Our customers are small toolrooms and jobbing shops. They mill flats and hexagons, grind flutes and drill cross holes in round bar, and still set each angle with a protractor. I'd like to sell them a hand-worked 5C collet indexer that bolts to a mill, drill or grinder table, with the spindle level or upright. It has to split a turn evenly into 2, 3, 4, 6, 8, 12 or 24 without the operator counting, and one hand should do the indexing. Figure on 500 a year at a middling price: not a hobby tool, not a toolroom jewel.

It takes standard 5C collets. With the spindle level, a 27 mm bar must pass right through. The nose needs the 2-3/16 in x 10 thread, because people will screw chucks on it. Level, the centre height is 101.6 mm, to match the tailstocks they own. Tables have 14 mm T-slots and M12 or 1/2 in bolts. Upright, keep it under 230 mm from table to nose, or it won't go under a small drill press. One person lifts it on and off, so 14 kg at most.

Cuts push on the nose with up to 1,000 N, and work in a chuck can twist the spindle with 30 N m. At a stop it shouldn't shake by more than 2 arc minutes either way. Closing the collet should be one quick movement with no more than 150 N of hand force, and it must stay shut when you let go. Expect coolant and chips all day. We make machine tool accessories, but we have no jig grinder, and one fitter at a bench will put these together.

The designer's answer:

**What the cuts ask of grip and stop**

A cutter pushing with 1,000 N at the rim of a bar tries to turn it in the collet. With friction of 0.1 and the 5C taper of 10° a side, a pull F on the collet gives a rim grip of 0.1 × F / tan(10° + 5.7°), or 0.36 F. So 2.8 kN is the least that holds. I design for 5 kN, which grips with 1.8 kN.

The 30 N m from a chuck bypasses the collet and lands on whatever holds the division.

**Two bases, one short spindle**

The rear face becomes the second base, so nothing may stand out behind it in use. The spindle starts 50 mm above that face and the collet closer fits into the space below, ending 3 mm clear of the table. The nose comes out at 201 mm. A closer hung on behind would need a separate stand for upright work.

A solid block for the body, about 140 × 106 × 133 mm, would weigh 14 kg in iron and use up the whole allowance. A sand casting in grey iron with a cored pocket and a cored room for the closer suits 500 a year. It asks for 1° of draft, rounded corners and 2.5 mm of stock on the machined faces.

**Dividing without counting**

Twenty-four is the smallest number that all the wanted divisions go into. A worm and dividing plate would give more numbers, but the operator would have to count turns. A set of exchangeable plates means more parts to make and lose. I use one plate with 24 holes and a screw in each. Turned in, the screw fills its hole flush and the pin slides over it. Backed out 3 mm, it leaves the hole open. The pin can then only drop where it should.

The holes lie on a 39 mm radius, so 30 N m puts 770 N on the pin. Pin and holes taper 4° a side, which removes play between them. The taper tries to lift the pin with 770 × tan 4° = 54 N. The spring gives 6.9 N/mm × 8.8 mm = 61 N, so the pin stays in even without friction.

The pin runs in a hardened bush with 0.01 mm play. With no jig grinder, the plate's bore and tapered holes are cut in one holding. The plate is nitrided, which distorts little, and only its bore is honed afterwards.

**One hand to index**

The hand squeezes a round rod toward a flat bar. The rod turns a 12-tooth pinion 32°, which lifts the pin by a rack: 4.8 mm × 0.56 rad = 2.7 mm, against 2.2 mm of engagement. The same hand then swings the bar. A sprung pawl in its collar pushes one of 24 ratchet teeth on the spindle. The 95° swing covers six teeth, so four or more divisions take one stroke, and two or three take two.

The rod is let go on the way and the pin drops into the next open hole. A shallow recess before each hole lets it start early and meet the far wall.

The collar runs on a dovetail land on the body, which holds it down. It cannot pass over that land or the spindle's 68 mm shoulder, so it is two investment-cast steel halves, screwed together in place. The bar is laser cut from 6.35 mm stock.

**Closing the collet without braking the spindle**

A handwheel on the draw tube is simplest. But 5 kN on a 31.45 mm thread costs about 5,000 × 0.1 × 15.7 mm = 8 N m in the thread alone, or 260 N at the rim of a 60 mm knob. That is neither quick nor light.

A lever with an eccentric working from the body is quick, but it leaves 5 kN on the spindle's front bearing seat. Tapered 30° a side, that drags with about 5,000 × 0.1 × 23 mm / sin 30° = 23 N m at every index.

So the force must close inside the spindle. A lever slides a sleeve over 17 balls. The sleeve's cone squeezes them inward between a flat clutch plate, which bears on the spindle's rear end, and a 25° cam ring on the draw tube. The tube moves back and pulls the collet in.

- A 40° entry takes up the opening and a 7° ramp clamps. Together they give 1.5 mm of ball travel and 0.70 mm of draw in 8.6 mm of sleeve stroke. The 7° ramp alone would need 12 mm.
- On the ramp the gain is 1 / (tan 7° × tan 25°) = 17.5. With the hand 170 mm and the rollers 30 mm from the pivot, the total is about 100:1 before friction.
- At the end a plain land lies over the balls, so they cannot push the sleeve back.

The tube's thread sets the grip. A detent holds it at 24 clicks a turn, 1.27 / 24 = 0.053 mm each. A spring-steel washer between clutch plate and spindle dishes under load, so that one click should add about 1 kN, an estimate to be tested.

Sleeve, cam ring and rollers are 100Cr6, turned, hardened and ground. The clutch plate is case-hardened. The yoke is a ductile iron casting with a steel grip.

**Bearings for hand speed and coolant**

An ordinary ball bearing of 45 mm bore is 75 mm across, and would cut into the index pin's hole, whose near side is 35 mm from the axis. At hand speed a plain bearing does. The case-hardened spindle runs in the iron itself, on a 45 mm journal with 0.01 mm play and a 30° taper seat at the front. The index plate bears on a thrust face at the rear.

The thrust nut has 24 notches and its lock a choice of five holes in the plate, so end play is set in steps of 1 / 120 = 0.008 mm. An O-ring in the mouth of the taper seat keeps coolant out. It also helps hold the spindle while the pawl clicks back.

**Bought parts and the fitter's order**

Balls, O-ring, oiler, dowels, spring pins, the index plate's key and ordinary screws are bought. The 12,000 masking screws a year are cold-headed.

1. Oiler, pin bush, spring, index pin and pinion go into the body.
2. The spindle enters from the front. The loaded plate is pushed about 10 mm onto its seat with a sleeve, until the nut can reach the thread and draw it home. No large press is needed.
3. The collar halves close round the spindle, then come pawl, bar and stop pin.
4. The closer is stacked on its tube, the yoke's rollers are laid in the sleeve's groove, and the whole slides in from the rear. Two pivot screws and a lever stop hold it.
5. Grip, table keys and nose protector go on last.

**Check against the brief**

- Divisions 2, 3, 4, 6, 8, 12, 24: met; all go into 24 holes.
- 5C collets, nose thread, 101.6 mm centre, 14 mm slots, M12 or 1/2 in bolts: met, with a 31.76 mm bore and a seat tapered 10° a side, a 2-3/16 in x 10 thread, the base 101.6 mm from the axis, 14 mm keys, and bolt slots of 14.2 mm and a hole of 13.5 mm.
- 27 mm bar: met; the narrowest bore is 27.5 mm.
- Upright height under 230 mm: met, 201 mm, and 201 + 22 = 223 mm with the higher body asked for below.
- Mass up to 14 kg: to be weighed. It is 12 kg as drawn. The higher body is hollow, so it adds about half of a solid block's 14 × 22 / 133 = 2.3 kg, which makes about 13 kg without the guard asked for below.
- 30 N m at the stop: met, 54 N of lift against 61 N of spring. There is no spindle clamp, so the margin is small. Nothing locks a chuck on the nose thread either, so twist in the unscrewing direction is to be tested. A chuck that comes loose frees the work under the cutter, so the instructions must ask for it to be screwed against the shoulder with 50 N m. Thread and shoulder each rub at about 31 mm and the thread's lead takes off 2.54 / 2π = 0.4 mm, so even with friction of 0.05 it holds 50 × (0.05 × 62 − 0.4) / (0.05 × 62 + 0.4) = 39 N m. Tightening lifts the index pin with 50 / 0.039 × (tan 4° − 0.05) = 26 N, which its spring can hold. If the chuck still slips in the test, it needs a lock.
- 1,000 N cutting force: grip met by sum at 5 kN; the pull itself is to be tested. With the spindle level, a single bolt holds the base, 11.5 mm behind its front edge, so its hold is to be tested too.
- Shake within 2 arc minutes: met by sum. Pin shift, pin tipping and journal play give 0.012 mm at 39 mm, about 1 arc minute. The spacing of the holes is to be tested.
- Closing in one movement, at up to 150 N: one 17° swing of the lever; 50 N without friction, so the force is to be tested.
- Stays shut: met by the plain land; the balls stand 1.3 mm onto it.
- One-hand indexing: open. As drawn, one hand does it, but rod and bar pass within 2 mm, so they must be squeezed from outside. A fingertip can still be nipped, so they must be set apart sideways to leave the 25 mm that ISO 13854 gives a finger; whether a hand then spans them is to be tried.
- Coolant and chips: open. The bearing is sealed at the front and the collar covers the ratchet. But the closer's room is open at the rear and toward the lever, so chips can reach the closer and the index plate's holes. It needs a guard, then a test with coolant and chips.
- Price: not costed; parts and fitting time must be added up for 500 a year before release.

Upright, the shut lever is only about 6 to 16 mm above the table, so it is pushed with the palm or overhangs the table's edge. With no collet in, the lever stop leaves 1 mm of play 46 mm from the pivot, so the lever's lowest point, 105 mm out, sinks 1 × 105 / 46 = 2.3 mm more. That can crush fingers, so the body must stand 25 − 6 + 2.3 = 21.3, say 22 mm, higher, which adds iron.

Another weak spot stays open: backed-out masking screws want a finger nip of 1 N m at most, since more overloads the small screws of the ring that stops them. A hex key easily gives more, so the ring needs stronger screws, or the masking screws another stop, sized for a firm pull on the key.

Next, as the model that follows has none of this yet:

1. Redraw the body, with a guard for the closer's room, and weigh it.
2. Try the new spacing of rod and bar by hand.
3. Test a chuck, tightened with 50 N m, against 30 N m of unscrewing twist under a cutter.
4. Strengthen the stop of the masking screws.

All four hold up the release, and so do the costing and the tests named above.

design.py (build123d, millimetres) builds the pieces and their assembly, and ends with product, the parts list, where each made piece names the folder of its shop programs. Part 1 of 2:

FILE: design.py
"""Horizontal/vertical 5C collet indexer, upright, with the index pin in and the closer shut."""
from math import acos, atan2, cos, degrees, hypot, pi, radians, sin, tan

from build123d import *


def polar(r, angle):
    return r * cos(radians(angle)), r * sin(radians(angle))


def slope(angle):
    return tan(radians(angle))


def tangent_angle(point, r, side):
    """The angle at which a line from the point touches a circle round the spindle axis."""
    return degrees(atan2(point[1], point[0]) + side * acos(r / hypot(*point)))


PLAY, TIGHT = 0.04, 0.02  # running and press fits, on the diameter
FINE = 0.01  # the same for the fits that set the division, which are ground to match
EDGE = 0.5  # chamfer on the cut edges that a hand meets
DIVISIONS = 24
STEP = 360 / DIVISIONS
DOGS = {5: (3.5, 2.5), 6: (4, 3), 10: (7, 5)}  # ISO 4028 set screws: diameter and length of the point
UP = (Align.CENTER, Align.CENTER, Align.MIN)

# Body: the spindle axis is z, the rear face z = 0, and the base faces -x
CENTRE_HEIGHT, BODY_H, BARREL_R = 101.6, 133, 39
DRAFT, STOCK, CAST_R = 1, 2.5, 3
BASE_NEAR, BASE_FAR, BACK_CORNER = -46, 60, (-26, 63)
BOSS_R, BOSS_TOP = 35, 138
LAND_D, LAND_H, LAND_ANGLE = 56, 6, 14  # dovetail land that keeps the collar on
LAND_TOP, LAND_TOP_D = BOSS_TOP + LAND_H, LAND_D + 2 * LAND_H * slope(LAND_ANGLE)
JOURNAL_D, CONE_ANGLE = 45, 30  # plain bearing with a taper seat
HOOD_Y, HOOD_R, HOOD_TOP, HOOD_EDGE = 4, 64.5, 87, -31
ROOM_R, ROOM_TOP, ROOM_LEFT, ROOM_RIGHT = 57.5, 78, -61, 46.5
THRUST_R, THRUST_Z = 29, 76  # the index plate bears here
BROW_R, BROW_Z, RIB_R = 49, 81, 9
PAD_X, PAD_W, PAD_Y, PAD_H, PAD_ANGLE = -4, 20, -51.5, 13, 18  # carries the index line
MARK_FROM, MARK_TO, MARK_DEPTH = 80, 85, 0.4
FOOT_X, FOOT_W, FOOT_T, FOOT_BOLT_X = 93, 30, 12.7, 80
BOLT_SLOT, BASE_BOLT_Z = 14.2, 121.5  # for M12 or 1/2 in table bolts
HEEL_X, HEEL_HOLE, HEEL_BORE, HEEL_SEAT = -75.5, 13.5, 20, 41  # upright, a second M12 goes in through the pocket
POCKET_X, POCKET_Y, POCKET_FLOOR, POCKET_ROUND = (-87.5, -50), (-35, 54), 86, 2
WINDOW_X, WINDOW_Y, WINDOW_Z = -63.5, (-33, 51), (43, 68)
STOP_AT, STOP_D, STOP_L, STOP_DEPTH = (-39.5, 24.5), 5, 16, 8  # a spring pin, 5.25 across when free
OILER_Z, OILER_D, OILER_L, OILER_X, OIL_HOLE = 112, 6, 6, 33, 3

# Table keys, for a 14 mm T-slot (DIN 650)
KEY_W, KEY_L, KEY_T, KEY_GROOVE, KEY_Z = 14, 19, 12.5, 3, (100.5, 30)
KEY_HOLE, KEY_BORE, KEY_SEAT, KEY_TAP, KEY_DRILL = 5.5, 9.5, 7.3, 10.5, 13

# Spindle, from its rear end
SPINDLE_Z, SPINDLE_L = 50, 151
COLLET_BORE, COLLET_MOUTH, COLLET_ANGLE = 31.76, 37.3, 10  # 5C collet seat
COLLET_CONE = SPINDLE_L - (COLLET_MOUTH - COLLET_BORE) / 2 / slope(COLLET_ANGLE)
NOSE_EDGE = 0.3  # chamfer on the seat's mouth and the face hole
COLLET_LIP = COLLET_MOUTH - 2 * NOSE_EDGE * slope(COLLET_ANGLE)
COLLET_KEY_D, COLLET_KEY_L, COLLET_KEY_R, COLLET_KEY_Z = 3.175, 12.7, 14.6, 97  # enters the 5C collet's 3.2 keyway
NOSE_D, NOSE_PITCH, NOSE_FROM = 55.56, 2.54, 138  # 2-3/16 in x 10 threaded nose
PILOT_D, PILOT_TO, NOSE_RELIEF_D = 56, 133, 52
SHOULDER_D, SHOULDER_FROM, SHOULDER_TO = 68, 109.5, 120
FACE_HOLE_AT, FACE_HOLE_D, FACE_HOLE_DEPTH = polar(22.5, 158), 5, 3
RATCHET_D, RATCHET_ROOT_D, TEETH_FROM, TEETH_TO, GAP_ANGLE, NECK_D = 58, 54.2, 99.5, 105.5, 82, 53
CONE_FROM = BOSS_TOP - SPINDLE_Z
CONE_TO = CONE_FROM + (NECK_D - JOURNAL_D + FINE) / 2 / slope(CONE_ANGLE)
# An O-ring in the mouth of the taper seat keeps coolant out, and holds the spindle while the pawl clicks back
SEAL_D, SEAL_CORD, SEAL_GROOVE = 47, 2, (CONE_FROM + 3.3, CONE_FROM + 5.8)
SEAT_D, SEAT_FROM, JOURNAL_FROM, TUBE_BORE_TO = 44, 10, 27, 91  # the nut draws the plate onto a tight seat
NUT_THREAD, NUT_PITCH, NUT_THREAD_TO, NUT_RELIEF_D = 42, 1, 7.5, 40.5
OIL_GROOVE_D, OIL_GROOVE = 43.5, (OILER_Z - SPINDLE_Z - 3, OILER_Z - SPINDLE_Z + 3)
OIL_WAY_W, OIL_WAY_TO = 4.8, CONE_FROM - 0.5  # leads the oil on to the taper seat
FEATHER_W, FEATHER_H, FEATHER_L, FEATHER_Z, FEATHER_FLOOR = 8, 5, 16, 17.5, 19.2  # DIN 6885 low key, to suit the thin wall

# Nose protector
PROTECTOR_D, PROTECTOR_H, PROTECTOR_PILOT = 75, SPINDLE_L - SHOULDER_TO, 17
SPANNER_D, SPANNER_SINK, SPANNER_DEPTH, SPANNER_Z, SPANNER_ANGLE = 6.5, 8.5, 5, 16.5, 248

# Ratchet collar in two halves that meet at y = 0, from its underside
COLLAR_Z, COLLAR_R, COLLAR_H, COLLAR_ROUND, COLLAR_PLAY = BOSS_TOP, 38, 21, 6, 0.1
LUG_X, LUG_NEAR, LUG_FAR, SMALL_LUG = 40.5, 14, STOP_AT[1] - STOP_D / 2, 8
EAR_X, EAR_Y, SWING = 63, 14, 95  # six teeth a stroke
CAP_SCREW_X, CAP_SCREW_Z, CAP_SEAT, CAP_HOLE, CAP_BORE, CAP_TAP, CAP_DRILL = 34.5, 11, 8, 4.5, 7.5, 10, 13
BAR_X, BAR_T, BAR_W, BAR_L, BAR_ANGLE, BAR_ROUND = 43, 6.35, 12.7, 144, 29, 2
BAR_SLOT, BAR_SLOT_DEPTH, BAR_PIN_D, BAR_PIN_L, BAR_PIN_PITCH = 6.5, 19, 4, 24, 8.5
BAR_PINS = [(12 - y, 13 - z) for y, z in (polar(s, BAR_ANGLE) for s in (0, BAR_PIN_PITCH))]
PAWL_D, PAWL_L, PAWL_FLAT, PAWL_FLAT_L, PAWL_BEVEL = 5, 14, 1.5, 9.5, 15
PAWL_ANGLE, PAWL_Z, LOST_MOTION = 35, 14.5, 2
PAWL_BACK = RATCHET_ROOT_D / 2 + 0.15 + PAWL_L
PAWL_FACE = polar(EAR_X, PAWL_ANGLE)[0] + polar(EAR_Y, PAWL_ANGLE)[1]
PLUG_L, PLUG_TAP = 8, 10
GUIDE_D, GUIDE_L, GUIDE_R = 2, 12, 34.5  # keeps the pawl from turning

# Index plate, from its rear face; every fourth hole is open, for six divisions
PLATE_D, PLATE_T, HOLE_R, OPEN_EVERY = 98, 19, 39, 4
PLATE_Z = THRUST_Z - PLATE_T
HOLE_D, HOLE_L, HOLE_TAPER = 5.5, 4.5, 4
HOLE_MOUTH = HOLE_D + 2 * HOLE_L * slope(HOLE_TAPER)
LEAD_D, LEAD_DEPTH, LEAD_AT = 6.35, 0.7, polar(HOLE_R, 3)  # lets the pin drop early and meet the far wall of an open hole
TICK_D, TICK_DEPTH, TICK_L = 1.6, 0.3, 9
MASK_D, MASK_PITCH, MASK_L, MASK_THREAD, MASK_TAP = 8, 1, 16, 8.5, 13
MASK_NECK_D, MASK_TIP_D, MASK_SOCKET, MASK_TRAVEL = 6.6, 5.3, 4, PLATE_T - MASK_L
RING_D, RING_H, RING_LIP, RING_BORE = 104, 10, 3, 83
RING_SCREWS = [polar(45.8, STEP / 2 + 60 * k) for k in range(6)]
M3_HOLE, M3_TAP, M3_DRILL, M3_SINK, RING_SCREW_L = 3.4, 6.5, 8.5, 6.72, 8
NUT_D, NUT_H, NOTCH_W, NOTCH_R = 54, 6, 3.3, 26  # notched for the lock and a hook spanner
LOCK_R, LOCK_T, LOCK_W, LOCK_L, FINGER_W = 31, 1.52, 10, 7.6, 3
LOCK_HOLES = [polar(LOCK_R, 180 + 72 * k) for k in range(5)]  # with the notches they set the end play in steps of 0.008
DETENT_R, DETENT_D, DETENT_L, DETENT_TIP, DETENT_GUIDE = 31, 3, 13, 0.8, 4
DETENT_BORE, DETENT_HEAD_L = 4.2, 2  # its head keeps the detent in the plate
DETENT_PLUG_L, DETENT_TAP, DETENT_PLUG_Z = 5, 7, THRUST_Z - 5.5

# Index pin, rack and pinion; one hand squeezes rod and turning handle together from outside, like pliers
PIN_D, PIN_IN, PIN_BODY, PIN_TAIL_D, PIN_L = 8, 2.2, 31, 4.5, 47
PIN_TIP_D, PIN_LEAD = 4.8, 0.2  # rides over masking screws that are not quite flush
PIN_Z = THRUST_Z - PIN_IN
MODULE, PINION_TEETH, SHIFT, BACKLASH, RACK_GAPS, RELEASE = 0.8, 12, 0.3, 0.06, 6, 32
PITCH_R, RACK_PITCH, RACK_LINE = MODULE * PINION_TEETH / 2, pi * MODULE, PIN_D / 2 - MODULE
PIN_LIFT = PITCH_R * radians(RELEASE)
BUSH_D, BUSH_L, BUSH_Z, PIN_HOLE_TOP = 11, 11, 76.5, 128
PIN_HOLE_D = PIN_D - FINE + PLAY  # the bush locates the pin, and the hole beyond only steadies it
PINION_X, PINION_Y, PINION_Z = -14, -HOLE_R + RACK_LINE + PITCH_R + SHIFT * MODULE, 95.5
RACK_MIDDLE = PINION_Z - PIN_Z - RACK_PITCH / 2
PINION_D, PINION_L, PINION_PILOT_D, PINION_BOSS_X, PINION_BOSS_R = 12, 58, 7.5, 27, 9
GEAR_FROM, GEAR_TO, PINION_JOURNAL = 8, 20, 30
KEEPER_X, KEEPER_R, KEEPER_L = 20, 3.4, 12  # this screw keeps the pinion in, and stops it at full release
KEEPER_SLOT_W, KEEPER_FLOOR = 4.2, 1.2
KEEPER_END = (KEEPER_SLOT_W - DOGS[6][0]) / 2
ROD_X, ROD_D, ROD_L, ROD_ANGLE, ROD_SPIGOT_D, ROD_SPIGOT_L = 37, 8, 88, 41, 7, 11

# Closer lever, from its pivot
PIVOT_Y, PIVOT_Z, TILT, THROW = 30, 29, 7, 17  # about 100:1 from hand to collet, before friction
YOKE_BOW, YOKE_BOW_R, YOKE_R, YOKE_IN, YOKE_OUT, YOKE_H = 40, 35, 46, 36.5, 44, 16
YOKE_L, NECK_ROOT_D, NECK_END_D, GRIP_ANGLE, GRIP_RISE = 102, 20, 21, 12, 1.5
GRIP_L, GRIP_COLLAR_D, GRIP_COLLAR_L, GRIP_SMALL_D, GRIP_D, GRIP_ROUND = 98, 22, 6, 18, 21, 2
STUD_L, STUD_TAP, STUD_DRILL, STUD_RELIEF, M10_RELIEF = 13, 15.5, 18, 3, 7.8
ROLLER_D, ROLLER_W, ROLLER_X, ROLLER_PIN_D, ROLLER_PIN_L = 10, 5.5, 30.8, 5, 12
PIVOT_D, PIVOT_TIP, PIVOT_SHANK_D, PIVOT_X = 6, 7, 8, YOKE_OUT + 0.3
PIVOT_HEAD_D, PIVOT_HEAD_H, PIVOT_SOCKET, SOCKET_DEPTH, PIVOT_THREAD, PIVOT_BORE = 13, 7, 6, 3.5, 15, 13.5
LONG_PIVOT_SEAT, SHORT_PIVOT_SEAT, PIVOT_BOSS_W, PIVOT_TAP = 84, 65, 23, 19
# With no collet in, a screw in the hood stops the lever just past shut, and so keeps the closer in the spindle
REST_AT, REST_W, REST_FLOOR, REST_SPOT, REST_L = (40.5, -46, -1.5), 9, 40, 62, 25  # its tip, in a slot of the right arm
REST_TIP = Vector(REST_AT).rotate(Axis.X, TILT) + (0, PIVOT_Y, PIVOT_Z)

# Draw tube and ball closer
TUBE_Z, TUBE_L, TUBE_D, TUBE_BORE, KNOB_D, KNOB_H = 3, 130, 35, 27.5, 60, 10
DRAW_THREAD, DRAW_PITCH, DRAW_THREAD_L, DRAW_RELIEF_D, DRAW_RELIEF_W = 31.45, 1.27, 20, 31.8, 4  # 5C, 1.238 in x 20
CAM_Z, END_PLAY = TUBE_Z + KNOB_H, 0.1
SLEEVE_Z, SLEEVE_D, SLEEVE_H, GROOVE_D, GROOVE_R, GROOVE_PLAY = CAM_Z + END_PLAY, 70, 23, 61, 0.5, 0.3
GROOVE_FROM = PIVOT_Z - polar(PIVOT_Y, TILT)[1] - ROLLER_D / 2 - SLEEVE_Z
GROOVE_TO = GROOVE_FROM + ROLLER_D + GROOVE_PLAY
STROKE = polar(PIVOT_Y, TILT)[1] + polar(PIVOT_Y, THROW - TILT)[1] - GROOVE_PLAY
BALLS, BALL_D, BALL_R, BALL_Z = 17, 8, 22, 23
SLEEVE_BORE, RAMP_ANGLE, RAMP_L, OVERRUN = 2 * BALL_R + BALL_D, 7, 4.7, 1.3
RAMP_TOP, RAMP_D = BALL_Z - OVERRUN - SLEEVE_Z, SLEEVE_BORE + 2 * RAMP_L * slope(RAMP_ANGLE)
SLEEVE_MOUTH, ENTRY_ANGLE, ENTRY_R = 56.5, 40, 0.5  # on this steep cone the collet opens wide, and its spring holds the lever up
CAM_D, CAM_TOP_D, CAM_ANGLE = 51, 38, 25
BALL_TRAVEL = RAMP_L * slope(RAMP_ANGLE) + (STROKE - OVERRUN - RAMP_L - BALL_D / 2 * slope(ENTRY_ANGLE / 2)) * slope(ENTRY_ANGLE)
DRAW = BALL_TRAVEL * slope(CAM_ANGLE)
WASHER_D, WASHER_BORE, WASHER_T = 54, 35.4, 2.28  # bears on the spindle's end, clear of the nut
LEDGE_D, LEDGE_H = 50, 0.6  # the washer lies on its rim and dishes 0.2 at 5 kN, so that a click adds only 1 kN
WASHER_Z, CLUTCH_Z = SPINDLE_Z - WASHER_T, BALL_Z + BALL_D / 2
CLUTCH_D, CLUTCH_RIM_D, CLUTCH_RIM_H, CLICK_DEPTH, CLICK_ANGLE = 69, 57, 3.5, 1, 30
CLUTCH_HUB, CLUTCH_FACE = SLEEVE_Z + SLEEVE_H + STROKE + END_PLAY - CLUTCH_Z, WASHER_Z - CLUTCH_Z
CLUTCH_H = CLUTCH_FACE + CLUTCH_RIM_H
DRIVE_Z, DRIVE_SLOT_W, DRIVE_SLOT_L, DRIVE_FLOOR, DRIVE_SCREW_L = 39.5, 3.6, 1.5, 15.3, 10  # the clutch plate's screw turns the tube
DETENT_Z = CLUTCH_Z + CLUTCH_H - CLICK_DEPTH + DETENT_TIP / 2 * slope(CLICK_ANGLE)

# Springs: wire, outside, active coils, free length, fitted length
PIN_SPRING = 1.2, 7.5, 12, 32, PIN_HOLE_TOP - PIN_Z - PIN_BODY
PAWL_SPRING = 0.45, 4.5, 7, 14, PAWL_FACE - PLUG_L - PAWL_BACK
DETENT_SPRING = 0.5, 3.6, 7, 10, DETENT_PLUG_Z - DETENT_Z - DETENT_L

GRIP_PLANE = Plane((0, -YOKE_L, GRIP_RISE), x_dir=(1, 0, 0), z_dir=(0, *polar(1, 180 - GRIP_ANGLE)))
PAWL_PLANE = Plane((*polar(PAWL_FLAT, PAWL_ANGLE - 90), PAWL_Z), x_dir=(*polar(1, PAWL_ANGLE + 90), 0),
                   z_dir=(*polar(1, PAWL_ANGLE), 0))
GUIDE_AT = PAWL_PLANE.from_local_coords((PAWL_FLAT + GUIDE_D / 2 + PLAY, COLLAR_H - PAWL_Z, GUIDE_R))


def section(outside, inside=()):
    """Half section of a round piece; both outlines are (diameter, height), from the bottom up."""
    inside = inside or [(0, outside[0][1]), (0, outside[-1][1])]
    with BuildSketch(Plane.XZ) as half:
        Polygon(*[(d / 2, z) for d, z in [*outside, *reversed(inside)]], align=None)
    return half.sketch


def groove(small_d, large_d, start, end):
    revolve(section([(large_d, start), (large_d, end)], [(small_d, start), (small_d, end)]), mode=Mode.SUBTRACT)


def hole(at, way, *steps):
    """A stepped hole; each step is (diameter, depth)."""
    with Locations(Plane(at, z_dir=way)):
        for d, depth in steps:
            Cylinder(d / 2, depth, align=UP, mode=Mode.SUBTRACT)


def chamfered(d, length, edge):
    """Outline of a cylinder with both edges broken; a negative edge gives a bore."""
    return [(d - 2 * edge, 0), (d, abs(edge)), (d, length - abs(edge)), (d - 2 * edge, length)]


def level(edges, z):
    return [e for e in edges if all(abs((e @ t).Z - z) < 1e-4 for t in (0, 0.5, 1))]


def drafted(outline, top, edge):
    """A block of the casting that widens from its rounded top down to the parting."""
    with BuildPart() as block:
        extrude(outline.moved(Pos(0, 0, top)), -top - STOCK)
        draft([f for f in block.faces() if abs(f.normal_at().Z) < 0.5], Plane.XY.offset(top), DRAFT)
        fillet(level(block.edges(), top), edge)
    return block.part


def pad_y(z):
    return PAD_Y + (z - ROOM_TOP) * slope(PAD_ANGLE)


def body_blank():
    """The outside of the casting, with stock on base, rear face and bosses."""
    near, far = (-CENTRE_HEIGHT - STOCK, BASE_NEAR), (-CENTRE_HEIGHT - STOCK, BASE_FAR)
    with BuildSketch() as column:
        Circle(BARREL_R)
        Polygon(near, polar(BARREL_R, tangent_angle(near, BARREL_R, 1)),
                polar(BARREL_R, tangent_angle(BACK_CORNER, BARREL_R, -1)), BACK_CORNER, far, align=None)
        fillet(column.vertices().sort_by(Axis.Y)[-1], 20)
        with Locations((0, -HOLE_R)):
            Circle(RIB_R)  # houses the index pin
        fillet([v for v in column.vertices() if abs(hypot(v.X, v.Y + HOLE_R) - RIB_R) < 0.01 and abs(v.Y + HOLE_R) > 0.01], 5)
    with BuildSketch() as hood:
        with Locations((0, HOOD_Y)):
            Circle(HOOD_R)
        split(bisect_by=Plane((0, HOOD_EDGE, 0), z_dir=(0, 1, 0)))
        fillet(hood.vertices().group_by(Axis.Y)[0], 4)
    with BuildSketch() as foot:
        Polygon((30, HOOD_EDGE + 2), (56, HOOD_EDGE + 2), (FOOT_X, -FOOT_W / 2), (FOOT_X, FOOT_W / 2), (30, 56), align=None)
        fillet(foot.vertices().group_by(Axis.X)[-1], 4)
    with BuildSketch() as pivot_boss, Locations((SHORT_PIVOT_SEAT + 1.5 - PIVOT_BOSS_W / 2, PIVOT_Y)):
        RectangleRounded(PIVOT_BOSS_W, PIVOT_BOSS_W, 4)
    with BuildPart() as blank:
        add(drafted(column.sketch, BODY_H, 2))
        add(drafted(hood.sketch, HOOD_TOP, CAST_R))
        add(drafted(foot.sketch, FOOT_T, 2))
        add(drafted(pivot_boss.sketch, PIVOT_Z + PIVOT_BOSS_W / 2, CAST_R))
        revolve(section([(2 * BOSS_R + 0.5, BODY_H), (2 * BOSS_R, BOSS_TOP + STOCK), (LAND_TOP_D + 2 * STOCK, LAND_TOP + STOCK)]))
        fillet([e for e in level(blank.edges(), BODY_H) if e.is_closed], 1.5)
        revolve(section([(2 * BROW_R, ROOM_TOP), (2 * BROW_R - 0.5, BROW_Z), (2 * BARREL_R - 2, BROW_Z + 11)]))
        for x, z, width in ((PAD_X, ROOM_TOP, PAD_W), (0, ROOM_TOP + PAD_H, RIB_R)):
            with BuildSketch(Plane((x, pad_y(z), z))):
                Rectangle(width, PAD_H, align=(Align.CENTER, Align.MIN))
        loft()
        with BuildSketch(Plane.YZ) as boss:
            with Locations((PINION_Y, ROOM_TOP)):
                Trapezoid(2 * PINION_BOSS_R + 2, PINION_Z + PINION_BOSS_R - ROOM_TOP, 90 - DRAFT, align=(Align.CENTER, Align.MIN))
            fillet(boss.vertices().group_by(Axis.Y)[-1], PINION_BOSS_R)
        extrude(amount=PINION_BOSS_X)
        boss_root = (SHORT_PIVOT_SEAT - PIVOT_BOSS_W / 2, PIVOT_Y + PIVOT_BOSS_W / 2, PIVOT_Z)
        for corner in ((HOOD_R, 0, FOOT_T), (0, BROW_R, HOOD_TOP), boss_root):
            fillet(blank.edges().sort_by_distance(corner)[0], 2)
    return blank.part


def closer_room():
    """The cored room under the hood, open to the rear face and toward the levers."""
    with BuildPart() as room:
        with BuildSketch(Plane((0, HOOD_Y, -STOCK))) as plan:
            Circle(ROOM_R)
            mouth = (ROOM_LEFT, -ROOM_R - 15)
            Polygon(mouth, (ROOM_RIGHT, mouth[1]), (ROOM_RIGHT, 0), polar(ROOM_R, tangent_angle(mouth, ROOM_R, -1)), align=None)
            fillet(plan.vertices().sort_by_distance((ROOM_RIGHT, HOOD_EDGE, 0))[0], 2)
        extrude(amount=ROOM_TOP + STOCK)
        draft([f for f in room.faces() if abs(f.normal_at().Z) < 0.5], Plane.XY.offset(-STOCK), DRAFT)
        fillet(level(room.edges(), ROOM_TOP), CAST_R)
        revolve(section([(2 * THRUST_R - 4, THRUST_Z - STOCK), (2 * THRUST_R, ROOM_TOP)]), mode=Mode.SUBTRACT)
        fillet([e for e in level(room.edges(), ROOM_TOP) if e.is_closed], 2)
    return room.part


def base_pocket():
    """The cored pocket, open to the front face and through the window in the base."""
    with BuildPart() as pocket:
        for x, y, z, r in ((POCKET_X, POCKET_Y, (POCKET_FLOOR, BODY_H + 10), 6),
                           ((POCKET_X[0] + 1, WINDOW_X - 1), (WINDOW_Y[0] + 1, WINDOW_Y[1] - 1), (WINDOW_Z[0] + 5, BODY_H), 5),
                           ((-CENTRE_HEIGHT - 12, WINDOW_X), WINDOW_Y, WINDOW_Z, 5)):
            with BuildPart() as room:
                with Locations((x[0], y[0], z[0])):
                    Box(x[1] - x[0], y[1] - y[0], z[1] - z[0], align=Align.MIN)
                fillet(room.edges(), r)
    return pocket.part


def make_body():
    base = Plane.YZ.offset(-CENTRE_HEIGHT)
    with BuildPart() as body:
        add(body_blank())
        add([closer_room(), base_pocket()], mode=Mode.SUBTRACT)
        front = body.faces().filter_by(Plane.XY).sort_by_distance((-CENTRE_HEIGHT, 0, BODY_H))[0]
        fillet(front.inner_wires().sort_by(Axis.X)[0].edges(), POCKET_ROUND)
        split(bisect_by=Plane.XY)
        split(bisect_by=base)
        # Thrust face, bearing with its taper seat, and the collar's land
        hole((0, 0, 0), (0, 0, 1), (2 * THRUST_R + 4, THRUST_Z), (JOURNAL_D, LAND_TOP))
        revolve(section([(JOURNAL_D, BOSS_TOP), (JOURNAL_D + 2 * LAND_H * slope(CONE_ANGLE), LAND_TOP), (LAND_TOP_D, LAND_TOP),
                         (LAND_D, BOSS_TOP), (2 * BARREL_R, BOSS_TOP), (2 * BARREL_R, LAND_TOP + 5)]), mode=Mode.SUBTRACT)
        # Key groove and bolt places
        with BuildSketch(base):
            Rectangle(KEY_W, 2 * BODY_H)
        extrude(amount=KEY_GROOVE, mode=Mode.SUBTRACT)
        with BuildSketch(base):
            SlotCenterPoint((0, BODY_H), (0, BASE_BOLT_Z), BOLT_SLOT)
        extrude(amount=CENTRE_HEIGHT + POCKET_X[0] + 1, mode=Mode.SUBTRACT)
        with BuildSketch():
            SlotCenterPoint((FOOT_X, 0), (FOOT_BOLT_X, 0), BOLT_SLOT)
        extrude(amount=FOOT_T + 1, mode=Mode.SUBTRACT)
        hole((HEEL_X, 0, BODY_H), (0, 0, -1), (HEEL_BORE, BODY_H - HEEL_SEAT), (HEEL_HOLE, BODY_H))
        for z in KEY_Z:
            hole((KEY_GROOVE - CENTRE_HEIGHT, 0, z), (1, 0, 0), (5, KEY_TAP), (4.2, KEY_DRILL))
        # Pivot screws and the lever's stop
        for side, seat in ((-1, LONG_PIVOT_SEAT), (1, SHORT_PIVOT_SEAT)):
            hole((side * seat, PIVOT_Y, PIVOT_Z), (side, 0, 0), (PIVOT_BORE, CENTRE_HEIGHT - LONG_PIVOT_SEAT))
            hole((side * seat, PIVOT_Y, PIVOT_Z), (-side, 0, 0), (10, PIVOT_TAP), (8.5, seat))
        hole(REST_TIP, (1, 0, 0), (10, REST_L))
        hole((REST_SPOT, REST_TIP.Y, REST_TIP.Z), (1, 0, 0), (PIVOT_BORE, REST_L))
        # Broken edges round both faces that it stands on, and round the bolt slots
        chamfer({e for axis in (Axis.X, Axis.Z) for f in body.faces().filter_by(axis).group_by(axis)[0] for e in f.edges()}, EDGE)
        for seat, mouth, bolt in ((Plane.XY.offset(FOOT_T), (FOOT_X, 0), (FOOT_BOLT_X, 0)),
                                  (Plane.YZ.offset(POCKET_X[0]), (0, BODY_H), (0, BASE_BOLT_Z))):
            with BuildSketch(seat):
                SlotCenterPoint(mouth, bolt, BOLT_SLOT + 2 * EDGE)
            extrude(amount=-2 * EDGE, taper=45, mode=Mode.SUBTRACT)
        with BuildSketch(base), Locations((0, BODY_H)):
            RegularPolygon(BOLT_SLOT / 2 + EDGE, 4)
        extrude(amount=CENTRE_HEIGHT + POCKET_X[0], mode=Mode.SUBTRACT)
        # Index pin, pinion and its keeper screw
        hole((0, -HOLE_R, BUSH_Z), (0, 0, 1), (BUSH_D, BUSH_L - 0.5), (BUSH_D - 0.2, BUSH_L), (PIN_HOLE_D, PIN_HOLE_TOP - BUSH_Z))
        hole((PINION_X + GEAR_FROM - 1, PINION_Y, PINION_Z), (1, 0, 0), (PINION_D, PINION_L))
        hole((PINION_X - 1, PINION_Y, PINION_Z), (1, 0, 0), (PINION_PILOT_D, PINION_L))
        hole((KEEPER_X, PINION_Y, 0), (0, 0, 1), (6, PINION_Z))
        # Stop pin, oiler and index line
        hole((*STOP_AT, BODY_H), (0, 0, -1), (STOP_D, STOP_DEPTH))
        hole((OILER_X, 0, OILER_Z), (1, 0, 0), (OILER_D - TIGHT, 2 * OILER_L))
        hole((OILER_X, 0, OILER_Z), (-1, 0, 0), (OIL_HOLE, OILER_X))
        for z in (MARK_FROM, MARK_TO):
            with BuildSketch(Plane((0, pad_y(z), z))):
                RegularPolygon(MARK_DEPTH, 4)
        loft(mode=Mode.SUBTRACT)
    return body.part


def make_table_key():
    with BuildPart() as key:
        Box(KEY_W - 0.02, KEY_L, KEY_T, align=UP)
        chamfer(key.edges().group_by(Axis.Z)[-1], 0.5)
        hole((0, 0, KEY_T), (0, 0, -1), (KEY_BORE, KEY_T - KEY_SEAT), (KEY_HOLE, KEY_T))
    return key.part


SPINDLE_REAR = [(NUT_RELIEF_D, 0), (NUT_THREAD, 0.75), (NUT_THREAD, SEAT_FROM), (SEAT_D - 1, SEAT_FROM),
                (SEAT_D + FINE, SEAT_FROM + 1), (SEAT_D + FINE, JOURNAL_FROM), (JOURNAL_D - FINE, JOURNAL_FROM + 1),
                (JOURNAL_D - FINE, CONE_FROM), (NECK_D, CONE_TO), (NECK_D, TEETH_FROM), (RATCHET_D, TEETH_FROM),
                (RATCHET_D, SHOULDER_FROM), (SHOULDER_D - 1, SHOULDER_FROM), (SHOULDER_D, SHOULDER_FROM + 0.5)]
SPINDLE_NOSE = [(SHOULDER_D, SHOULDER_TO - 0.5), (SHOULDER_D - 1, SHOULDER_TO), (PILOT_D - PLAY, SHOULDER_TO),
                (PILOT_D - PLAY, PILOT_TO), (NOSE_D, PILOT_TO + 1), (NOSE_D, SPINDLE_L - 1.8), (NOSE_RELIEF_D, SPINDLE_L)]
SPINDLE_BORE = [(TUBE_D + 1, 0), (TUBE_D, 0.5), (TUBE_D, TUBE_BORE_TO), (COLLET_BORE, TUBE_BORE_TO + 1.5),
                (COLLET_BORE, COLLET_CONE), (COLLET_LIP, SPINDLE_L - NOSE_EDGE), (COLLET_LIP + 2 * NOSE_EDGE, SPINDLE_L)]


def make_spindle():
    with BuildPart() as spindle:
        revolve(section(SPINDLE_REAR + SPINDLE_NOSE, SPINDLE_BORE))
        groove(NUT_RELIEF_D, SHOULDER_D, NUT_THREAD_TO, SEAT_FROM)
        groove(OIL_GROOVE_D, SHOULDER_D, *OIL_GROOVE)
        groove(SEAL_D, SHOULDER_D, *SEAL_GROOVE)
        groove(NECK_D, SHOULDER_D, TEETH_TO, SHOULDER_FROM)
        groove(NOSE_RELIEF_D, SHOULDER_D, PILOT_TO, NOSE_FROM)
        # The pawl pushes the radial flank of a gap, and slides back up the long one
        with BuildSketch(Plane.XY.offset(TEETH_FROM)), PolarLocations(RATCHET_ROOT_D / 2, DIVISIONS, PAWL_ANGLE + LOST_MOTION):
            Polygon((0, 0), polar(7.5, -GAP_ANGLE), (4, 0), align=None)
        extrude(amount=TEETH_TO - TEETH_FROM, mode=Mode.SUBTRACT)
        with BuildSketch(Plane.XZ.offset(FEATHER_FLOOR)):
            with Locations((0, FEATHER_Z)):
                SlotOverall(FEATHER_L, FEATHER_W, rotation=90)
        extrude(amount=FEATHER_H, mode=Mode.SUBTRACT)
        with BuildSketch(Plane.XZ.offset(OIL_GROOVE_D / 2)):
            SlotArc(Edge.make_line((0, OIL_GROOVE[1]), (0, OIL_WAY_TO)), OIL_WAY_W)
        extrude(amount=NECK_D, mode=Mode.SUBTRACT)
        hole((0, 0, COLLET_KEY_Z), (0, -1, 0), (COLLET_KEY_D - TIGHT / 2, NECK_D))
        with Locations((*FACE_HOLE_AT, SPINDLE_L)):
            CounterSinkHole(FACE_HOLE_D / 2, FACE_HOLE_D / 2 + NOSE_EDGE, FACE_HOLE_DEPTH, 90)
    return spindle.part


PROTECTOR_OUTSIDE = [(PROTECTOR_D - 2, 0), (PROTECTOR_D, 1), (PROTECTOR_D, PROTECTOR_H - 2.5), (PROTECTOR_D - 3, PROTECTOR_H)]
PROTECTOR_BORE = [(PILOT_D + 2, 0), (PILOT_D, 1), (PILOT_D, PROTECTOR_PILOT), (NOSE_D, PROTECTOR_PILOT + 0.2),
                  (NOSE_D, PROTECTOR_H - 1.5), (NOSE_D + 3, PROTECTOR_H)]


def make_nose_protector():
    with BuildPart() as protector:
        revolve(section(PROTECTOR_OUTSIDE, PROTECTOR_BORE))
        with Locations(along((0, PROTECTOR_D / 2, SPANNER_Z), (0, 1, 0))):
            CounterSinkHole(SPANNER_D / 2, SPANNER_SINK / 2, SPANNER_DEPTH, 90)
    return protector.part


def collar_blank(stock=0):
    """The outside of both collar halves, with stock under them."""
    stop = Vector(STOP_AT).rotate(Axis.Z, -SWING - PAWL_ANGLE)
    flank = Vector(polar(stop.Y - STOP_D / 2, PAWL_ANGLE + 90))  # meets the stop pin at full swing
    with BuildPart() as blank:
        with Locations((0, 0, -stock)):
            Cylinder(COLLAR_R, COLLAR_H + stock, align=UP)
        fillet(blank.edges().sort_by(Axis.Z)[-1], COLLAR_ROUND)
        for side, near, far in ((-1, LUG_NEAR, LUG_FAR), (1, SMALL_LUG, 0)):
            with BuildSketch(Plane.XZ.offset(-far)) as lug:
                with Locations((side * LUG_X / 2, -stock)):
                    Rectangle(LUG_X, COLLAR_H + stock, align=(Align.CENTER, Align.MIN))
                fillet(lug.vertices().sort_by_distance((side * LUG_X, COLLAR_H, 0))[0], COLLAR_ROUND)
            extrude(amount=near + far)
        with BuildSketch(Plane.XY.offset(-stock)) as ear:
            Polygon((0, 0), (EAR_X, 0), (EAR_X, EAR_Y), flank + polar(PAWL_FACE, PAWL_ANGLE), flank, align=None)
            fillet([v for v in ear.vertices() if v.Y > 1 and v.X > COLLAR_R], 4)
        extrude(amount=COLLAR_H + stock)
    return blank.part


COLLAR_BORE = [(LAND_D + COLLAR_PLAY, 0), (LAND_TOP_D + COLLAR_PLAY, LAND_H), (LAND_TOP_D + COLLAR_PLAY, COLLAR_H)]


def make_ratchet_collar():
    with BuildPart() as collar:
        add(collar_blank())
        revolve(section(COLLAR_BORE), mode=Mode.SUBTRACT)
        split(bisect_by=Plane.XZ, keep=Keep.BOTTOM)
        with Locations((BAR_X + BAR_T / 2, 0, 0)):
            Box(BAR_SLOT, 2 * BAR_SLOT_DEPTH, COLLAR_H, align=UP, mode=Mode.SUBTRACT)
        for y, z in BAR_PINS:
            hole((EAR_X, y, z), (-1, 0, 0), (BAR_PIN_D, BAR_PIN_L))
        for x in (-CAP_SCREW_X, CAP_SCREW_X):
            hole((x, 0, CAP_SCREW_Z), (0, 1, 0), (4, CAP_TAP), (3.3, CAP_DRILL))
        hole(PAWL_PLANE.offset(PAWL_FACE).origin, -PAWL_PLANE.z_dir, (6, PLUG_TAP), (PAWL_D, PAWL_FACE))
        hole(GUIDE_AT, (0, 0, -1), (GUIDE_D - TIGHT, GUIDE_L))
    return collar.part


def make_collar_cap():
    with BuildPart() as cap:
        add(collar_blank())
        revolve(section(COLLAR_BORE), mode=Mode.SUBTRACT)
        split(bisect_by=Plane.XZ)
        for x in (-CAP_SCREW_X, CAP_SCREW_X):
            hole((x, -COLLAR_R, CAP_SCREW_Z), (0, 1, 0), (CAP_BORE, COLLAR_R - CAP_SEAT), (CAP_HOLE, COLLAR_R))
    return cap.part


def make_pawl():
    with BuildPart() as pawl:
        Cylinder((PAWL_D - PLAY) / 2, PAWL_L, align=UP)
        with Locations((PAWL_FLAT + PAWL_D / 2, 0, PAWL_L - PAWL_FLAT_L)):
            Box(PAWL_D, PAWL_D, PAWL_L, align=UP, mode=Mode.SUBTRACT)
        split(bisect_by=Plane((PAWL_FLAT, 0, PAWL_L), z_dir=(slope(PAWL_BEVEL), 0, -1)))
    return pawl.part


def make_turning_handle():
    with BuildPart() as handle:
        with BuildSketch():
            SlotCenterPoint((BAR_L / 2, 0), (0, 0), BAR_W)
            with Locations((0, 0), (BAR_PIN_PITCH, 0)):
                Circle(BAR_PIN_D / 2, mode=Mode.SUBTRACT)
        extrude(amount=BAR_T)
        fillet([e for side in handle.faces().filter_by(Plane.XY) for e in side.outer_wire().edges()], BAR_ROUND)
    return handle.part


PLATE_OUTSIDE, PLATE_BORE = chamfered(PLATE_D, PLATE_T, 0.8), chamfered(SEAT_D, PLATE_T, -0.5)
INDEX_HOLE = [(HOLE_D, PLATE_T - HOLE_L), (HOLE_MOUTH, PLATE_T)]
KEYWAY_TO = FEATHER_FLOOR + FEATHER_H + 0.3


def make_index_plate():
    core = MASK_D - MASK_PITCH
    with BuildPart() as stepped:
        revolve(section([(MASK_D, 0), (MASK_D, MASK_TAP), (core, MASK_TAP), (core, PLATE_T - HOLE_L), *INDEX_HOLE]))
    with BuildPart() as plate:
        revolve(section(PLATE_OUTSIDE, PLATE_BORE))
        with PolarLocations(HOLE_R, DIVISIONS):
            add(stepped.part, mode=Mode.SUBTRACT)
        with BuildSketch(Plane.XY.offset(PLATE_T)), PolarLocations(0, DIVISIONS), Locations(LEAD_AT):
            Circle(LEAD_D / 2)
        extrude(amount=-LEAD_DEPTH, mode=Mode.SUBTRACT)
        with Locations((0, 0, PLATE_T - TICK_L)), PolarLocations((PLATE_D + TICK_D) / 2 - TICK_DEPTH, DIVISIONS):
            Cylinder(TICK_D / 2, TICK_L, align=UP, mode=Mode.SUBTRACT)
        Box(KEYWAY_TO, FEATHER_W, PLATE_T, align=(Align.MIN, Align.CENTER, Align.MIN), mode=Mode.SUBTRACT)
        for at in RING_SCREWS + LOCK_HOLES:
            hole((*at, 0), (0, 0, 1), (3, M3_TAP), (2.5, M3_DRILL))
        hole((0, DETENT_R, PLATE_T), (0, 0, -1), (5, DETENT_TAP), (DETENT_BORE, PLATE_T - DETENT_GUIDE), (DETENT_D, PLATE_T))
    return plate.part


MASK_OUTSIDE = [(MASK_NECK_D, 0), (MASK_D, 0.7), (MASK_D, MASK_THREAD - 0.7), (MASK_NECK_D, MASK_THREAD),
                (MASK_NECK_D, MASK_L - HOLE_L), (MASK_TIP_D, MASK_L - HOLE_L), (MASK_TIP_D, MASK_L)]


def make_masking_screw():
    with BuildPart() as screw:
        revolve(section(MASK_OUTSIDE))
        with BuildSketch():
            RegularPolygon(MASK_SOCKET / 2, 6, major_radius=False)
        extrude(amount=MASK_SOCKET, mode=Mode.SUBTRACT)
    return screw.part


RING_OUTSIDE = chamfered(RING_D, RING_H, 0.5)
RING_INSIDE = [(RING_BORE, 0), (RING_BORE, RING_LIP), (PLATE_D + 0.1, RING_LIP), (PLATE_D + 0.1, RING_H)]


def make_knurled_ring():
    with BuildPart() as ring:
        revolve(section(RING_OUTSIDE, RING_INSIDE))
        with Locations(*[along((*at, 0), (0, 0, -1)) for at in RING_SCREWS]):
            CounterSinkHole(M3_HOLE / 2, M3_SINK / 2, counter_sink_angle=90)
    return ring.part


NUT_OUTSIDE, NUT_BORE = chamfered(NUT_D, NUT_H, 0.4), chamfered(NUT_THREAD, NUT_H, -0.2)


def make_thrust_nut():
    with BuildPart() as nut:
        revolve(section(NUT_OUTSIDE, NUT_BORE))
        with BuildSketch(), PolarLocations(NOTCH_R + 2, DIVISIONS):
            SlotCenterToCenter(4, NOTCH_W)
        extrude(amount=NUT_H, mode=Mode.SUBTRACT)
    return nut.part


def make_nut_lock():
    with BuildPart() as lock:
        with BuildSketch():
            RectangleRounded(LOCK_L, LOCK_W, 1)
            with Locations(((LOCK_R - NOTCH_R) / 2, 0)):
                SlotCenterToCenter(LOCK_R - NOTCH_R, FINGER_W)
            Circle(M3_HOLE / 2, mode=Mode.SUBTRACT)
        extrude(amount=LOCK_T)
    return lock.part


DETENT_OUTSIDE = [(DETENT_TIP, 0), (DETENT_D - 0.1, (DETENT_D - 0.1 - DETENT_TIP) / 2 * slope(CLICK_ANGLE)),
                  (DETENT_D - 0.1, DETENT_L - DETENT_HEAD_L), (DETENT_BORE - 0.15, DETENT_L - DETENT_HEAD_L), (DETENT_BORE - 0.15, DETENT_L)]


def make_detent():
    with BuildPart() as detent:
        revolve(section(DETENT_OUTSIDE))
    return detent.part


PIN_TAPER = [(HOLE_MOUTH + 2 * (z - PIN_IN) * slope(HOLE_TAPER), z) for z in (PIN_LEAD, PIN_IN + 1)]
PIN_OUTSIDE = [(PIN_TIP_D, 0), *PIN_TAPER, (PIN_D - FINE, PIN_IN + 2), (PIN_D - FINE, PIN_BODY - 0.3), (PIN_D - 0.6, PIN_BODY),
               (PIN_TAIL_D, PIN_BODY), (PIN_TAIL_D, PIN_L - 0.5), (PIN_TAIL_D - 1, PIN_L)]


def make_index_pin():
    with BuildPart() as pin:
        revolve(section(PIN_OUTSIDE))
        flank = [(h, RACK_PITCH / 4 + h * slope(20)) for h in (1.25 * MODULE, -1.25 * MODULE)]
        with BuildSketch(Plane.YZ), Locations((RACK_LINE, RACK_MIDDLE)), GridLocations(0, RACK_PITCH, 1, RACK_GAPS):
            Polygon(*flank, *[(h, -w) for h, w in reversed(flank)], align=None)
        extrude(amount=PIN_D, both=True, mode=Mode.SUBTRACT)
    return pin.part


BUSH_OUTSIDE = [(BUSH_D + FINE, 0), (BUSH_D + FINE, BUSH_L - 1), (BUSH_D - 0.6, BUSH_L)]
BUSH_BORE = chamfered(PIN_D, BUSH_L, -0.3)


def make_pin_bush():
    with BuildPart() as bush:
        revolve(section(BUSH_OUTSIDE, BUSH_BORE))
    return bush.part


GEAR_D, GEAR_ROOT_D = 2 * (PITCH_R + MODULE * (1 + SHIFT)), 2 * (PITCH_R - MODULE * (1.25 - SHIFT))
PINION_OUTSIDE = [(PINION_PILOT_D - 1, 0), (PINION_PILOT_D - PLAY, 0.5), (PINION_PILOT_D - PLAY, GEAR_FROM), (GEAR_D, GEAR_FROM),
                  (GEAR_D, PINION_JOURNAL), (PINION_D - PLAY, PINION_JOURNAL + 0.5), (PINION_D - PLAY, PINION_L - 1),
                  (PINION_D - 2, PINION_L)]


def involute(r, side):
    """The point of a pinion tooth's flank at radius r."""
    roll = acos(polar(PITCH_R, 20)[0] / r)
    thick = RACK_PITCH / 2 + 2 * SHIFT * MODULE * slope(20) - BACKLASH
    return polar(r, side * degrees(thick / 2 / PITCH_R + slope(20) - radians(20) - tan(roll) + roll))


def make_pinion():
    base_r = polar(PITCH_R, 20)[0]
    radii = [base_r + (GEAR_D / 2 - base_r) * k / 4 for k in range(5)]
    with BuildSketch() as tooth:
        with BuildLine():
            right, left = (Spline(*[involute(r, side) for r in radii]) for side in (-1, 1))
            Line(right @ 1, left @ 1)
            Polyline(left @ 0, (0, 0), right @ 0)
        make_face()
    with BuildPart() as pinion:
        revolve(section(PINION_OUTSIDE))
        groove(PINION_PILOT_D, PINION_D, GEAR_FROM, PINION_JOURNAL)
        floor = Plane((*polar(KEEPER_FLOOR, 90 + RELEASE), KEEPER_X - PINION_X), polar(1, RELEASE), polar(1, 90 + RELEASE))
        with BuildSketch(floor):
            SlotCenterPoint((PINION_D / 2, 0), (KEEPER_END, 0), KEEPER_SLOT_W)
        extrude(amount=PINION_D, mode=Mode.SUBTRACT)
        with BuildSketch(Plane.XY.offset(GEAR_FROM)):
            Circle(GEAR_ROOT_D / 2)
            with PolarLocations(0, PINION_TEETH):
                add(tooth.sketch)
        extrude(amount=GEAR_TO - GEAR_FROM)
        hole((*polar(PINION_D, ROD_ANGLE), ROD_X - PINION_X), (*polar(-1, ROD_ANGLE), 0), (ROD_SPIGOT_D, 2 * PINION_D))
    return pinion.part


ROD_OUTSIDE = [(ROD_SPIGOT_D - 0.6, -ROD_SPIGOT_L), (ROD_SPIGOT_D + 0.03, 1 - ROD_SPIGOT_L), (ROD_SPIGOT_D + 0.03, 0),
               (ROD_D, 0), (ROD_D, ROD_L - 0.8), (ROD_D - 1.6, ROD_L)]


def make_release_rod():
    with BuildPart() as rod:
        revolve(section(ROD_OUTSIDE))
    return rod.part


TUBE_OUTSIDE = [(KNOB_D - 2, 0), (KNOB_D, 1), (KNOB_D, KNOB_H - 0.5), (KNOB_D - 1, KNOB_H), (TUBE_D - 2 * PLAY, KNOB_H),
                (TUBE_D - 2 * PLAY, TUBE_L - 0.5), (TUBE_D - 1, TUBE_L)]
DRAW_FROM = TUBE_L - DRAW_THREAD_L
TUBE_INSIDE = [(TUBE_BORE + 2, 0), (TUBE_BORE, 1), (TUBE_BORE, DRAW_FROM - DRAW_RELIEF_W),
               (DRAW_THREAD, DRAW_FROM - DRAW_RELIEF_W), (DRAW_THREAD, TUBE_L - 0.2), (DRAW_THREAD + 0.4, TUBE_L)]


def make_draw_tube():
    with BuildPart() as tube:
        revolve(section(TUBE_OUTSIDE, TUBE_INSIDE))
        groove(TUBE_BORE, DRAW_RELIEF_D, DRAW_FROM - DRAW_RELIEF_W, DRAW_FROM)
        with BuildSketch(Plane.XZ.offset(-DRIVE_FLOOR)), Locations((0, DRIVE_Z - TUBE_Z - DRAW / 2)):
            SlotCenterToCenter(DRIVE_SLOT_L, DRIVE_SLOT_W, rotation=90)
        extrude(amount=-5, mode=Mode.SUBTRACT)
    return tube.part


CLUTCH_OUTSIDE = [(SLEEVE_BORE - 1, 0), (SLEEVE_BORE - PLAY, 0.5), (SLEEVE_BORE - PLAY, CLUTCH_HUB), (CLUTCH_D - 1, CLUTCH_HUB),
                  (CLUTCH_D, CLUTCH_HUB + 0.5), (CLUTCH_D, CLUTCH_H)]
CLUTCH_INSIDE = [*chamfered(TUBE_D, CLUTCH_FACE - LEDGE_H, -0.5), (LEDGE_D, CLUTCH_FACE - LEDGE_H), (LEDGE_D, CLUTCH_FACE),
                 (CLUTCH_RIM_D, CLUTCH_FACE), (CLUTCH_RIM_D, CLUTCH_H)]


def make_clutch_plate():
    with BuildPart() as click:
        with BuildSketch(Plane.YZ), Locations((0, CLUTCH_H)):
            Polygon((0, -CLICK_DEPTH), *[(s * CLICK_DEPTH / slope(CLICK_ANGLE), 0) for s in (1, -1)], align=None)
        extrude(amount=5, both=True)
    with BuildPart() as clutch:
        revolve(section(CLUTCH_OUTSIDE, CLUTCH_INSIDE))
        with PolarLocations(DETENT_R, DIVISIONS):
            add(click.part, mode=Mode.SUBTRACT)
        hole((0, 0, DRIVE_Z - CLUTCH_Z), (0, 1, 0), (5, CLUTCH_D))
    return clutch.part


CAM_FACE = [(d, BALL_Z - CAM_Z - BALL_D / 2 / cos(radians(CAM_ANGLE)) - (d / 2 - BALL_R) * slope(CAM_ANGLE))
            for d in (CAM_D, CAM_TOP_D)]
CAM_H = CAM_FACE[-1][1]
CAM_OUTSIDE, CAM_BORE = [(CAM_D - 1, 0), (CAM_D, 0.5), *CAM_FACE], chamfered(TUBE_D, CAM_H, -0.6)


def make_cam_ring():
    with BuildPart() as ring:
        revolve(section(CAM_OUTSIDE, CAM_BORE))
    return ring.part


SLEEVE_OUTSIDE = chamfered(SLEEVE_D, SLEEVE_H, 1)
SLEEVE_INSIDE = [(SLEEVE_MOUTH, 0), (SLEEVE_MOUTH, RAMP_TOP - RAMP_L - (SLEEVE_MOUTH - RAMP_D) / 2 / slope(ENTRY_ANGLE)),
                 (RAMP_D, RAMP_TOP - RAMP_L), (SLEEVE_BORE, RAMP_TOP), (SLEEVE_BORE, SLEEVE_H - 0.6), (SLEEVE_BORE + 1.2, SLEEVE_H)]


def make_closer_sleeve():
    with BuildPart() as sleeve:
        with BuildSketch(Plane.XZ) as half:
            Polygon(*[(d / 2, z) for d, z in SLEEVE_OUTSIDE + SLEEVE_INSIDE[::-1]], align=None)
            fillet(half.vertices().sort_by_distance((RAMP_D / 2, RAMP_TOP - RAMP_L, 0))[0], ENTRY_R)
        revolve()
        groove(GROOVE_D, SLEEVE_D, GROOVE_FROM, GROOVE_TO)
        fillet([e for e in sleeve.edges().filter_by(GeomType.CIRCLE) if abs(e.radius - GROOVE_D / 2) < 0.01], GROOVE_R)
    return sleeve.part


def make_thrust_washer():
    with BuildPart() as washer:
        Cylinder(WASHER_D / 2, WASHER_T, align=UP)
        Hole(WASHER_BORE / 2)
    return washer.part


def yoke_blank():
    """The yoke as cast, parted at z = 0, with stock on the arms and on the neck's end."""
    with BuildPart() as blank:
        with BuildSketch() as plan:
            SlotCenterPoint((0, 0), (0, -YOKE_BOW), 2 * YOKE_R)
            with Locations((0, -YOKE_L + 4)):
                Rectangle(NECK_ROOT_D - 6, YOKE_BOW, align=(Align.CENTER, Align.MIN))
            fillet(plan.vertices().group_by(Axis.Y)[1], 14)
            SlotCenterPoint((0, 0), (0, -YOKE_BOW), 2 * YOKE_BOW_R, mode=Mode.SUBTRACT)
            split(bisect_by=Plane.XZ.offset(-YOKE_H / 2))
            fillet(plan.vertices().group_by(Axis.Y)[-1], 5)
        extrude(amount=YOKE_H / 2, taper=2 * DRAFT)
        fillet(level(blank.edges(), YOKE_H / 2), CAST_R)
        mirror(about=Plane.XY)
        with BuildSketch():
            Polygon((0, -YOKE_L - 4), (NECK_END_D / 2, -YOKE_L - 3.5), (NECK_ROOT_D / 2, -YOKE_BOW - YOKE_R),
                    (YOKE_H / 4, -YOKE_BOW - YOKE_IN), (0, -YOKE_BOW - YOKE_IN), align=None)
        revolve(axis=Axis.Y)
    return blank.part


def make_yoke():
    with BuildPart() as yoke:
        add(yoke_blank())
        with BuildSketch():
            Rectangle(2 * YOKE_OUT, 3 * YOKE_L)
            Rectangle(2 * YOKE_IN, 2 * YOKE_BOW, mode=Mode.SUBTRACT)
        extrude(amount=YOKE_H, both=True, mode=Mode.INTERSECT)
        split(bisect_by=GRIP_PLANE, keep=Keep.BOTTOM)
        hole(GRIP_PLANE.origin, -GRIP_PLANE.z_dir, (10, STUD_TAP), (8.5, STUD_DRILL))
        for y, d in ((0, PIVOT_D), (-PIVOT_Y, ROLLER_PIN_D - TIGHT)):
            hole((-YOKE_R, y, 0), (1, 0, 0), (d, 2 * YOKE_R))
        with BuildSketch(Plane.YZ.offset(REST_FLOOR)):
            SlotCenterPoint((REST_AT[1], -YOKE_H / 2), REST_AT[1:], REST_W)
        extrude(amount=YOKE_OUT - REST_FLOOR, mode=Mode.SUBTRACT)
    return yoke.part


GRIP_OUTSIDE = [(M10_RELIEF, -STUD_L), (10, 1.1 - STUD_L), (10, 0), *chamfered(GRIP_COLLAR_D, GRIP_COLLAR_L, 1)[:3],
                (GRIP_SMALL_D, GRIP_COLLAR_L + 3), (GRIP_D, GRIP_L - 20), (GRIP_D, GRIP_L)]


def make_grip():
    with BuildPart() as grip:
        revolve(section(GRIP_OUTSIDE))
        fillet(level(grip.edges(), GRIP_L), GRIP_ROUND)
        groove(M10_RELIEF, 10, -STUD_RELIEF, 0)
    return grip.part

def pivot_outside(seat):
    """A pivot screw, from the face under its head; its shoulder locates the yoke."""
    shoulder = PIVOT_X - seat
    return [(PIVOT_D - 1, shoulder - PIVOT_TIP), (PIVOT_D - PLAY, shoulder - PIVOT_TIP + 0.5), (PIVOT_D - PLAY, shoulder),
            (PIVOT_SHANK_D, shoulder), (PIVOT_SHANK_D, -PIVOT_THREAD), (10, 1 - PIVOT_THREAD), (10, 0),
            *chamfered(PIVOT_HEAD_D, PIVOT_HEAD_H, 0.3)]


def pivot_screw(seat):
    with BuildPart() as screw:
        revolve(section(pivot_outside(seat)))
        groove(M10_RELIEF, 10, -STUD_RELIEF, 0)
        with BuildSketch(Plane.XY.offset(PIVOT_HEAD_H)):
            RegularPolygon(PIVOT_SOCKET / 2, 6, major_radius=False)
        extrude(amount=-SOCKET_DEPTH, mode=Mode.SUBTRACT)
        hole((0, 0, PIVOT_HEAD_H), (0, 0, -1), (PIVOT_SOCKET, SOCKET_DEPTH + 0.5))
    return screw.part


def make_long_pivot_screw():
    return pivot_screw(LONG_PIVOT_SEAT)


def make_short_pivot_screw():
    return pivot_screw(SHORT_PIVOT_SEAT)


ROLLER_OUTSIDE, ROLLER_BORE = chamfered(ROLLER_D, ROLLER_W, 0.4), ROLLER_PIN_D + PLAY


def make_roller():
    with BuildPart() as roller:
        revolve(section(ROLLER_OUTSIDE))
        Hole(ROLLER_BORE / 2)
    return roller.part


def coil_spring(wire, outer, coils, free, fitted):
    with BuildPart() as spring:
        Cylinder(outer / 2, fitted, align=UP)
        Hole(outer / 2 - wire)
    return spring.part


def make_pin_spring():
    return coil_spring(*PIN_SPRING)


def make_pawl_spring():
    return coil_spring(*PAWL_SPRING)


def make_detent_spring():
    return coil_spring(*DETENT_SPRING)
